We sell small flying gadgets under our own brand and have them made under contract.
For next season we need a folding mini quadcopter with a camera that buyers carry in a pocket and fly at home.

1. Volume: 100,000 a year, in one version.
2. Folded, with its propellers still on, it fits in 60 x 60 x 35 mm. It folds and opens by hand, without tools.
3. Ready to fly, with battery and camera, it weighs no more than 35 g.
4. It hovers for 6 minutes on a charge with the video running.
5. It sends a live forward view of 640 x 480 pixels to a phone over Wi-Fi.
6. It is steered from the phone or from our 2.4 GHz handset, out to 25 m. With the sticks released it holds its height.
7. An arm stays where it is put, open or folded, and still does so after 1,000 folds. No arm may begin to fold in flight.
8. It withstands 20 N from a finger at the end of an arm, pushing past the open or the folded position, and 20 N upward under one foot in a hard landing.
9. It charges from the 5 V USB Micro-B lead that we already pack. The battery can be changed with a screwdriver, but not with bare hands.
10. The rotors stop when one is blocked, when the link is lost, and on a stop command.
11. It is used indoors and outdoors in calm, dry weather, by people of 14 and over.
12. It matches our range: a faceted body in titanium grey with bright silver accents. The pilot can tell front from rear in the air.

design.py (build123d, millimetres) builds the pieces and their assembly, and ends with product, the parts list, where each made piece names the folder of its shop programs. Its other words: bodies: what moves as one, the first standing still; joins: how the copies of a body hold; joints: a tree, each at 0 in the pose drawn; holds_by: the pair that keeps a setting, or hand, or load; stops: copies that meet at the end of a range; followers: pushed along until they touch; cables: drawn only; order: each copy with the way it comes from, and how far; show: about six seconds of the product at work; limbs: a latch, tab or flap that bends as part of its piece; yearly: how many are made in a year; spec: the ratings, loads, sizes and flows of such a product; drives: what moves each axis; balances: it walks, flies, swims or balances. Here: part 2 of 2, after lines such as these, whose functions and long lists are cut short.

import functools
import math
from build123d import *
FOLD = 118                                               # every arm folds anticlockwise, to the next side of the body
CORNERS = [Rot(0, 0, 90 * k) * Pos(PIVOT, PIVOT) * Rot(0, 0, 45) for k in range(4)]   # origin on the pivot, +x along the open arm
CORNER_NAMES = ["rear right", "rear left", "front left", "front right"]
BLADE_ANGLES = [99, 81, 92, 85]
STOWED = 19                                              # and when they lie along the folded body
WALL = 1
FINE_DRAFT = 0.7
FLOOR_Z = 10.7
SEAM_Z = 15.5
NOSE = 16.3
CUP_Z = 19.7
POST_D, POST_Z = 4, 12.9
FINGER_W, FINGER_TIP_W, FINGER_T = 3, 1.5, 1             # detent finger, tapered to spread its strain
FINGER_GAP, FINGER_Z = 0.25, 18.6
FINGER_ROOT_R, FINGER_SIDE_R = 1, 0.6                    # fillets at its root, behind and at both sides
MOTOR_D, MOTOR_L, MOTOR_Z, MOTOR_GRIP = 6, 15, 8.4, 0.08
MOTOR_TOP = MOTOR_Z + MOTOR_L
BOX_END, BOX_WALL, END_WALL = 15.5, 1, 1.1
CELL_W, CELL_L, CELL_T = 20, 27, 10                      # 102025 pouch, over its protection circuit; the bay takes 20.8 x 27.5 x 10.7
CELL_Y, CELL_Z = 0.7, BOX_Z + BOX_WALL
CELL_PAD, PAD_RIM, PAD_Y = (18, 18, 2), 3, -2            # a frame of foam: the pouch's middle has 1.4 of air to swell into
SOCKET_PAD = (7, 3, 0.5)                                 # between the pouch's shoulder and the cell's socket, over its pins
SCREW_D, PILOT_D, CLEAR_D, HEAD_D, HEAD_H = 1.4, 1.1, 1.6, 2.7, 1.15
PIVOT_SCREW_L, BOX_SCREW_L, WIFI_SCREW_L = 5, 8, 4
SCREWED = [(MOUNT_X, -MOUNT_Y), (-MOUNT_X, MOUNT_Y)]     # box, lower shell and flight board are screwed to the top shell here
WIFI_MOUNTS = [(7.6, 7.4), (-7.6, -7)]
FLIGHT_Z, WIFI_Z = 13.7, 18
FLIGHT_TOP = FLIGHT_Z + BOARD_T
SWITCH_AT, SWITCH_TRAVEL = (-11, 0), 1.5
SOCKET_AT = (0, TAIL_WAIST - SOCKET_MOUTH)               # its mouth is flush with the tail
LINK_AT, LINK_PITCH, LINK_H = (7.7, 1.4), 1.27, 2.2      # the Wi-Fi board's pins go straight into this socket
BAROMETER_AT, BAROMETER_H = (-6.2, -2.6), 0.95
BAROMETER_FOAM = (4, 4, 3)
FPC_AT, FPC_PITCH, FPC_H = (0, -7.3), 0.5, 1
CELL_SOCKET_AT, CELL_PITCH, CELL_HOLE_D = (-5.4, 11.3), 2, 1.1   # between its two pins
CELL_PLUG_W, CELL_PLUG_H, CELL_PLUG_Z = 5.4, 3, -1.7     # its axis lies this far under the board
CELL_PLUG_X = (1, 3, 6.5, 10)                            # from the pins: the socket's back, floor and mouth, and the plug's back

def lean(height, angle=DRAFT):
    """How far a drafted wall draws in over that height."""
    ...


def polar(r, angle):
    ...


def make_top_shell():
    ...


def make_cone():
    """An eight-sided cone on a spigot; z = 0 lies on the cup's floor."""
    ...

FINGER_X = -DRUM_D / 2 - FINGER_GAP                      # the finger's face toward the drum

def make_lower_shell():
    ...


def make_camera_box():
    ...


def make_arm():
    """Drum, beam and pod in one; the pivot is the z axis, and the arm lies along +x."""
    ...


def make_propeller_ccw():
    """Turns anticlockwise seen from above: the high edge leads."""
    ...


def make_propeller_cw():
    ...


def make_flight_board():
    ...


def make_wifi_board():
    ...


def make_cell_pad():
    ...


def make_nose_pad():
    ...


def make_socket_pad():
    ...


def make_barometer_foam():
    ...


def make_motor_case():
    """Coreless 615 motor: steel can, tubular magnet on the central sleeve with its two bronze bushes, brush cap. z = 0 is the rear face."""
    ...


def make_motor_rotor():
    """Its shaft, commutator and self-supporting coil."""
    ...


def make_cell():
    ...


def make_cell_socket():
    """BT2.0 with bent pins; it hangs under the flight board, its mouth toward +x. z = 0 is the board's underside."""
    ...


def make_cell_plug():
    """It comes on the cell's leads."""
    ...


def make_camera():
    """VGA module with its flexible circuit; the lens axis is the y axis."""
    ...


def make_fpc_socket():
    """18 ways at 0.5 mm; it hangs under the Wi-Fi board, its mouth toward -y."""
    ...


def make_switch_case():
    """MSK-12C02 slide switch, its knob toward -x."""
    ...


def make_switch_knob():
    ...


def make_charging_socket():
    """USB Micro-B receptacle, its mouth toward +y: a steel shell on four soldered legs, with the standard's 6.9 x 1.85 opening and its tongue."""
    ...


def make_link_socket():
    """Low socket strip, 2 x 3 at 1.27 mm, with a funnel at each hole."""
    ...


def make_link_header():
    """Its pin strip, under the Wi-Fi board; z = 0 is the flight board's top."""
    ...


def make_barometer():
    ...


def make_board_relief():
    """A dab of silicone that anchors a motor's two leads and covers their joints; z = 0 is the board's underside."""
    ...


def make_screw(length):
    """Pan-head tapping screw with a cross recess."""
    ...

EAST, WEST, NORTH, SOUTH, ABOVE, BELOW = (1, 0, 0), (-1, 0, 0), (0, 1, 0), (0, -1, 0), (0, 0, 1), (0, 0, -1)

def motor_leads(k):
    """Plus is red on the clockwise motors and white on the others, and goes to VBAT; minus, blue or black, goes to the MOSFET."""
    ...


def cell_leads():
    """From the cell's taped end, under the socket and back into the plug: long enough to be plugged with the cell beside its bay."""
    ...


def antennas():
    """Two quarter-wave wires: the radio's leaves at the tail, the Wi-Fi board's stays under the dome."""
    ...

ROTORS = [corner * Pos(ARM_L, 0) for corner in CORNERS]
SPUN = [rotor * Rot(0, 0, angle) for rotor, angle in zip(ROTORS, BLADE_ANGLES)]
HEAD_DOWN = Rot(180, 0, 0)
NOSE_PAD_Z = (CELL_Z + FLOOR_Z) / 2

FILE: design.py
if __name__ == "__main__":
    arm, cone, case, rotor, board_relief = make_arm(), make_cone(), make_motor_case(), make_motor_rotor(), make_board_relief()
    propeller_ccw, propeller_cw = make_propeller_ccw(), make_propeller_cw()
    pivot_screw, box_screw, wifi_screw = make_screw(PIVOT_SCREW_L), make_screw(BOX_SCREW_L), make_screw(WIFI_SCREW_L)
    assembly = Compound(children=[
        Location() * make_lower_shell(),  # Lower shell-1
        Location() * make_top_shell(),  # Top shell-1
        Location() * make_camera_box(),  # Camera box-1
        *[corner * Pos(0, 0, CUP_Z) * cone for corner in CORNERS],  # Cone
        *[corner * arm for corner in CORNERS],  # Arm
        *[place * Pos(0, 0, MOTOR_Z) * case for place in ROTORS[0::2]],  # Motor CCW
        *[place * Pos(0, 0, MOTOR_Z) * rotor for place in ROTORS[0::2]],  # Rotor CCW
        *[place * Pos(0, 0, MOTOR_Z) * case for place in ROTORS[1::2]],  # Motor CW
        *[place * Pos(0, 0, MOTOR_Z) * rotor for place in ROTORS[1::2]],  # Rotor CW
        SPUN[0] * propeller_ccw,  # Rear propeller CCW-1
        SPUN[1] * propeller_cw,  # Rear propeller CW-1
        SPUN[2] * propeller_ccw,  # Front propeller CCW-1
        SPUN[3] * propeller_cw,  # Front propeller CW-1
        Pos(0, 0, FLIGHT_Z) * make_flight_board(),  # Flight board-1
        *[corner * Pos(0, 0, FLIGHT_Z) * board_relief for corner in CORNERS],  # Board strain relief
        Pos(*SWITCH_AT, FLIGHT_TOP) * make_switch_case(),  # Switch-1
        Pos(*SWITCH_AT, FLIGHT_TOP) * Pos(0, -SWITCH_TRAVEL / 2) * make_switch_knob(),  # Switch knob-1
        Pos(*SOCKET_AT, FLIGHT_TOP) * make_charging_socket(),  # Charging socket-1
        Pos(*LINK_AT, FLIGHT_TOP) * make_link_socket(),  # Link socket-1
        Pos(*LINK_AT, FLIGHT_TOP) * make_link_header(),  # Link header-1
        Pos(*BAROMETER_AT, FLIGHT_TOP) * make_barometer(),  # Barometer-1
        Pos(*BAROMETER_AT, WIFI_Z - BAROMETER_FOAM[2]) * make_barometer_foam(),  # Barometer foam-1
        Pos(0, 0, WIFI_Z) * make_wifi_board(),  # Wi-Fi board-1
        Pos(*FPC_AT, WIFI_Z) * make_fpc_socket(),  # Camera socket-1
        Pos(0, 0, SEAM_Z) * make_camera(),  # Camera-1
        Pos(*CELL_SOCKET_AT, FLIGHT_Z) * make_cell_socket(),  # Cell socket-1
        Pos(*CELL_SOCKET_AT, FLIGHT_Z) * make_cell_plug(),  # Cell plug-1
        Pos(*CELL_SOCKET_AT, FLIGHT_Z) * Pos(CELL_PLUG_X[2] - SOCKET_PAD[0] / 2, -CELL_PLUG_W / 2, CELL_PLUG_Z) * Rot(90, 0, 0) * make_socket_pad(),  # Socket pad-1
        Pos(0, CELL_Y, CELL_Z) * make_cell(),  # Cell-1
        Pos(0, PAD_Y, CELL_Z + CELL_T) * make_cell_pad(),  # Cell pad-1
        Pos(0, END_WALL + lean(SEAM_Z - NOSE_PAD_Z, FINE_DRAFT) - NOSE, NOSE_PAD_Z) * Rot(-90, 0, 0) * make_nose_pad(),  # Nose pad-1
        *[corner * Pos(0, 0, POST_Z - WALL) * HEAD_DOWN * pivot_screw for corner in CORNERS],  # Pivot screw
        *[Pos(x, y, FLOOR_Z - WALL) * HEAD_DOWN * box_screw for x, y in SCREWED],  # Box screw
        *[Pos(x, y, WIFI_Z) * HEAD_DOWN * wifi_screw for x, y in WIFI_MOUNTS],  # Board screw
    ])

MOTOR = "coreless DC motor 615, 6 x 15 mm, 0.8 mm shaft, 3.7 V, 12000 rpm/V, 0.8 mN m/A, 1.2 ohm, "
SWITCH = "slide switch MSK-12C02, 3 mm knob, 12 V 50 mA"
pieces = {
    "Top shell": {"folder": "top_shell", "material": "ABS", "finish": "#7d7c76 paint"},
    "Cone": {"folder": "cone", "material": "ABS", "finish": "#b4b3ae paint"},
    "Lower shell": {"folder": "lower_shell", "material": "ABS", "finish": "#4a4a47 plastic"},
    "Camera box": {"folder": "camera_box", "material": "ABS", "finish": "#242424 plastic"},
    "Arm": {"folder": "arm", "material": "PA6", "finish": "#3b3b39 plastic"},
    "Front propeller CW": {"folder": "propeller_cw", "material": "PA6", "finish": "#9c9c9a plastic"},
    "Front propeller CCW": {"folder": "propeller_ccw", "material": "PA6", "finish": "#9c9c9a plastic"},
    "Rear propeller CW": {"folder": "propeller_cw", "material": "PA6", "finish": "#3e3d42 plastic"},
    "Rear propeller CCW": {"folder": "propeller_ccw", "material": "PA6", "finish": "#3e3d42 plastic"},
    "Flight board": {"folder": "flight_board", "material": "FR4", "finish": "green plastic"},
    "Wi-Fi board": {"folder": "wifi_board", "material": "FR4", "finish": "green plastic"},
    "Cell pad": {"folder": "cell_pad", "material": "foam", "finish": "black foam"},
    "Nose pad": {"folder": "nose_pad", "material": "foam", "finish": "black foam"},
    "Socket pad": {"folder": "socket_pad", "material": "foam", "finish": "black foam"},
    "Barometer foam": {"folder": "barometer_foam", "material": "foam", "finish": "black foam"},
    "Motor CW": {"bought": MOTOR + "clockwise", "material": "steel", "finish": "nickel", "grams": 1.5},
    "Rotor CW": {"bought": MOTOR + "clockwise", "material": "steel", "finish": "copper", "grams": 0.3},
    "Motor CCW": {"bought": MOTOR + "anticlockwise", "material": "steel", "finish": "nickel", "grams": 1.5},
    "Rotor CCW": {"bought": MOTOR + "anticlockwise", "material": "steel", "finish": "copper", "grams": 0.3},
    "Cell": {"bought": "lithium polymer pouch cell 102025, 3.7 V 350 mAh 20C, with a protection circuit that opens at 10 A, 27 mm long over it", "finish": "aluminium", "grams": 9.3},
    "Cell plug": {"bought": "keyed battery plug BT2.0, 2 poles, 9 A", "material": "PA6", "finish": "white plastic", "grams": 0.15},
    "Cell socket": {"bought": "keyed battery socket BT2.0, 2 bent pins, 9 A", "material": "PA6", "finish": "white plastic", "grams": 0.15},
    "Camera": {"bought": "camera module GC032A, 640 x 480, 2.8 V, 8-bit parallel port, with lens and 18-way flexible circuit", "finish": "black plastic", "grams": 0.3},
    "Camera socket": {"bought": "FPC socket, 18 ways, 0.5 mm pitch, 1 mm high", "finish": "#e8e0c8 plastic", "grams": 0.05},
    "Switch": {"bought": SWITCH, "finish": "nickel", "grams": 0.07},
    "Switch knob": {"bought": SWITCH, "finish": "#e8e0c8 plastic", "grams": 0.01},
    "Charging socket": {"bought": "USB Micro-B receptacle Amphenol 10118194, 5 V 1.8 A, 10000 matings", "finish": "nickel", "grams": 0.2},
    "Link socket": {"bought": "low socket strip, 2 x 3 at 1.27 mm, 1 A a pin", "finish": "black plastic", "grams": 0.05},
    "Link header": {"bought": "low pin strip, 2 x 3 at 1.27 mm, 1 A a pin", "finish": "black plastic", "grams": 0.05},
    "Barometer": {"bought": "barometric pressure sensor BMP280, 3 V", "finish": "nickel", "grams": 0.01},
    "Board strain relief": {"bought": "neutral-cure silicone adhesive, one dab", "material": "silicone", "finish": "white rubber", "grams": 0.005},
    "Pivot screw": {"bought": f"TAPPING {SCREW_D}x{PIVOT_SCREW_L}"},
    "Box screw": {"bought": f"TAPPING {SCREW_D}x{BOX_SCREW_L}"},
    "Board screw": {"bought": f"TAPPING {SCREW_D}x{WIFI_SCREW_L}"},
}

HANDS = ["CCW", "CW", "CCW", "CW"]
ARMS = [f"Arm-{k + 1}" for k in range(4)]
MOTORS = [f"Motor {hand}-{k // 2 + 1}" for k, hand in enumerate(HANDS)]
SHAFTS = [f"Rotor {hand}-{k // 2 + 1}" for k, hand in enumerate(HANDS)]
PROPELLERS = [f"{end} propeller {hand}-1" for end, hand in zip(("Rear", "Rear", "Front", "Front"), HANDS)]
CONES = [f"Cone-{k + 1}" for k in range(4)]
BOARD_RELIEFS = [f"Board strain relief-{k + 1}" for k in range(4)]
FOLDS, SPINS, DETENTS = ([f"{kind} {name}" for name in CORNER_NAMES] for kind in ("fold", "rotor", "detent"))


def spot(place, *point):
    return [round(v, 3) for v in (place * Pos(*point)).position]


def detent(k):
    """The finger is drawn as moulded. Fitted, it leans away from the drum: 2 degrees in a flute, 4 between them, and a degree less once the pivot's play is taken up."""
    x, y, z = spot(CORNERS[k], FINGER_X - FINGER_T / 2 + 0.1, 0, FLOOR_Z + WALL)
    return {"name": DETENTS[k], "of": "Lower shell-1", "box": [[x - 1.5, y - 1.5, z + FINGER_ROOT_R], [x + 1.5, y + 1.5, FINGER_Z + 0.1]], "at": [x, y, z],
            "axis": [*polar(1, 90 * k - 45), 0], "range": [0, 4.3]}


def spin(turns):
    return {name: 360 * turns * (1 if hand == "CCW" else -1) for name, hand in zip(SPINS, HANDS)}


def arm_steps(k):
    return [{"group": f"arm {k + 1}", "steps": [{"put": [ARMS[k]]}, {"put": [MOTORS[k], SHAFTS[k]], "from": ABOVE, "travel": 18}]},
            {"put": [f"@arm {k + 1}"], "from": BELOW, "travel": 14}]


product = {
    "name": "Folding mini quadcopter with camera",
    "yearly": 100000,
    "pieces": pieces,
    "balances": True,
    "bodies": {
        "body": ["Lower shell-1"],
        **{f"arm {name}": [ARMS[k], MOTORS[k]] for k, name in enumerate(CORNER_NAMES)},
        **{f"propeller {name}": [SHAFTS[k], PROPELLERS[k]] for k, name in enumerate(CORNER_NAMES)},
        "knob": ["Switch knob-1"],
    },
    "joins": [
        *[[cone, "Top shell-1", "glue"] for cone in CONES],
        *[[motor, arm, "snap"] for motor, arm in zip(MOTORS, ARMS)],
        *[[propeller, shaft, "press"] for propeller, shaft in zip(PROPELLERS, SHAFTS)],
        *[[part, "Flight board-1", "solder"] for part in ("Switch-1", "Charging socket-1", "Link socket-1", "Barometer-1", "Cell socket-1")],
        *[[bead, "Flight board-1", "glue"] for bead in BOARD_RELIEFS],
        ["Link header-1", "Wi-Fi board-1", "solder"],
        ["Link header-1", "Link socket-1", "press"],   # held by its contacts
        ["Cell plug-1", "Cell socket-1", "press"],   # held by its contacts
        ["Barometer foam-1", "Wi-Fi board-1", "glue"],
        ["Camera socket-1", "Wi-Fi board-1", "solder"],
        ["Camera-1", "Camera socket-1", "press"],   # the socket's flap clamps the flexible circuit
        ["Camera-1", "Top shell-1", "glue"],
        ["Cell pad-1", "Cell-1", "glue"],
        ["Nose pad-1", "Camera box-1", "glue"],
        ["Socket pad-1", "Cell socket-1", "glue"],
    ],
    "joints": [
        *[{"name": FOLDS[k], "type": "hinge", "on": "body", "moves": f"arm {name}", "at": spot(CORNERS[k], 0, 0, SEAM_Z), "axis": ABOVE, "range": [0, FOLD],
           "holds_by": [DETENTS[k], ARMS[k]]} for k, name in enumerate(CORNER_NAMES)],
        *[{"name": SPINS[k], "type": "hinge", "on": f"arm {name}", "moves": f"propeller {name}", "at": spot(ROTORS[k], 0, 0, MOTOR_TOP), "axis": ABOVE} for k, name in enumerate(CORNER_NAMES)],
        {"name": "power", "type": "slide", "on": "body", "moves": "knob", "at": [*SWITCH_AT, FLIGHT_TOP], "axis": NORTH, "range": [0, SWITCH_TRAVEL], "holds_by": ["Switch-1", "Switch knob-1"]},
    ],
    "stops": [
        *[{"joint": fold, "at": at, "between": [arm, "Lower shell-1"]} for fold, arm in zip(FOLDS, ARMS) for at in (0, FOLD)],
        *[{"joint": "power", "at": at, "between": ["Switch knob-1", "Switch-1"]} for at in (0, SWITCH_TRAVEL)],
    ],
    "limbs": [detent(k) for k in range(4)],
    "followers": [{"joint": name, "between": [name, arm], "toward": -1} for name, arm in zip(DETENTS, ARMS)],
    # At 0.8 mN m/A and 0.06 A unloaded, rated is 0.56 A and peak 1.2 A. A propeller lifts 7.6 g at 19,400 rpm (0.39 mN m, 0.55 A), and 13 g at 26,000 rpm (0.7 mN m, 0.9 A), full throttle on 3.9 V.
    # Hovering with video draws 2.5 A, which 350 mAh gives for 8.4 minutes.
    "drives": [{"joint": SPINS[k], "by": [MOTORS[k], SHAFTS[k]], "rated": 0.0004, "peak": 0.0009, "speed": 168000, "brake": False} for k in range(4)],
    # CELL   3.7 V, 7 A for good: cell, two 26 AWG leads, keyed plug, load switch Q5, which the slide switch turns on. Its protection opens at 10 A, over the 9 A that four stalled motors can draw.
    # CHARGE 5 V, 0.3 A: USB socket, charger U5, cell. The rear right arm is swung out for the plug.
    # VBAT   3.7 V, 5.1 A with all four motors at their peak, behind Q5 and the shunt R15: the motors, by 32 AWG pairs and the MOSFETs Q1 to Q4 (5.7 A, each with flyback diode and pull-down); converter U4.
    # +3V0   40 mA from U7, which feeds ahead of Q5: radio controller U1, gyro and accelerometer U2 and barometer U3, which all work down to 1.8 V; current amplifier U6; four 2.1 V lamps on outputs of U1.
    # +3V7   0.2 A, 0.35 A in bursts, from the step-up converter U4, which holds it down to 2.2 V on VBAT: by the link's pins to the Wi-Fi board. The link's serial pair brings the phone's commands to U1.
    # +3V3   and +2V8, from +3V7 on the Wi-Fi board: its controller, and 30 mA for the camera, by its flexible circuit.
    # The motors have no brakes or encoders. U1's firmware, which is not part of this design, reads the shunt and holds the supply to 5.1 A; it drops all four gates
    # on a stall (1 A more than the throttle accounts for, for 0.3 s), the transmitter's stop key or a lost link. The slide switch cuts VBAT and shuts U7 down.
    "cables": [*[lead for k in range(4) for lead in motor_leads(k)], *cell_leads(), *antennas()],
    # The top shell lies upside down in a nest until the box is screwed on, so all that comes from below is dropped onto its posts and pins.
    "order": [
        {"put": ["Top shell-1"]},
        {"group": "camera", "steps": [
            {"put": ["Wi-Fi board-1"]},
            {"put": ["Camera socket-1", "Link header-1", "Barometer foam-1"], "from": BELOW, "travel": 6},
            {"put": ["Camera-1"], "from": SOUTH, "travel": 6}]},
        {"put": ["@camera"], "from": BELOW, "travel": 12},
        {"put": ["Board screw-1", "Board screw-2"], "from": BELOW, "travel": 10},
        {"group": "flight board", "steps": [
            {"put": ["Flight board-1"]},
            {"put": ["Switch-1", "Switch knob-1"], "from": ABOVE, "travel": 5},
            {"put": ["Charging socket-1", "Link socket-1", "Barometer-1"], "from": ABOVE, "travel": 5},
            {"put": ["Cell socket-1"], "from": BELOW, "travel": 5},
            {"put": ["Socket pad-1"], "from": SOUTH, "travel": 5}]},
        {"put": ["@flight board"], "from": BELOW, "travel": 10},
        *[step for k in range(4) for step in arm_steps(k)],
        {"put": BOARD_RELIEFS, "from": BELOW, "travel": 8},   # the leads are laid in the open drums and soldered to the bare board's upturned face first; the dabs cure in place
        {"put": ["Lower shell-1"], "from": BELOW, "travel": 20},
        {"put": [f"Pivot screw-{k + 1}" for k in range(4)], "from": BELOW, "travel": 14},
        {"put": ["Cell plug-1"], "path": [[4, 0, 0], [0, 0, -8]]},   # the cell lies beside its bay on its leads
        {"group": "cell", "steps": [{"put": ["Cell-1"]}, {"put": ["Cell pad-1"], "from": ABOVE, "travel": 4}]},
        {"put": ["@cell"], "from": BELOW, "travel": 16},
        {"group": "box", "steps": [{"put": ["Camera box-1"]}, {"put": ["Nose pad-1"], "path": [[0, 4, 0], [0, 0, 12]]}]},
        {"put": ["@box"], "from": BELOW, "travel": 18},
        {"put": ["Box screw-1", "Box screw-2"], "from": BELOW, "travel": 18},
        {"put": CONES, "from": ABOVE, "travel": 6},
        {"put": PROPELLERS, "from": ABOVE, "travel": 8},
    ],
    "show": [
        {"move": {name: STOWED - angle for name, angle in zip(SPINS, BLADE_ANGLES)}, "seconds": 0.4},
        {"move": dict.fromkeys(FOLDS, FOLD), "seconds": 1.2},
        {"move": dict.fromkeys(FOLDS, 0), "seconds": 1.2},
        {"move": {"power": SWITCH_TRAVEL}, "seconds": 0.3},
        {"light": True, "seconds": 0.3},
        {"move": spin(8), "seconds": 3, "steady": True},
    ],
    "spec": {
        "grams": 30.4,
        "volts": 3.7, "watts": 9.25, "run_hours": 0.1,
        # a finger forces an arm against its stop; a hard landing on one foot
        "loads": [{"joint": FOLDS[2], "newtons": 20}, {"on": ARMS[2], "newtons": 20, "way": ABOVE, "at": spot(ROTORS[2], 0, 0, 0)}],
    },
}
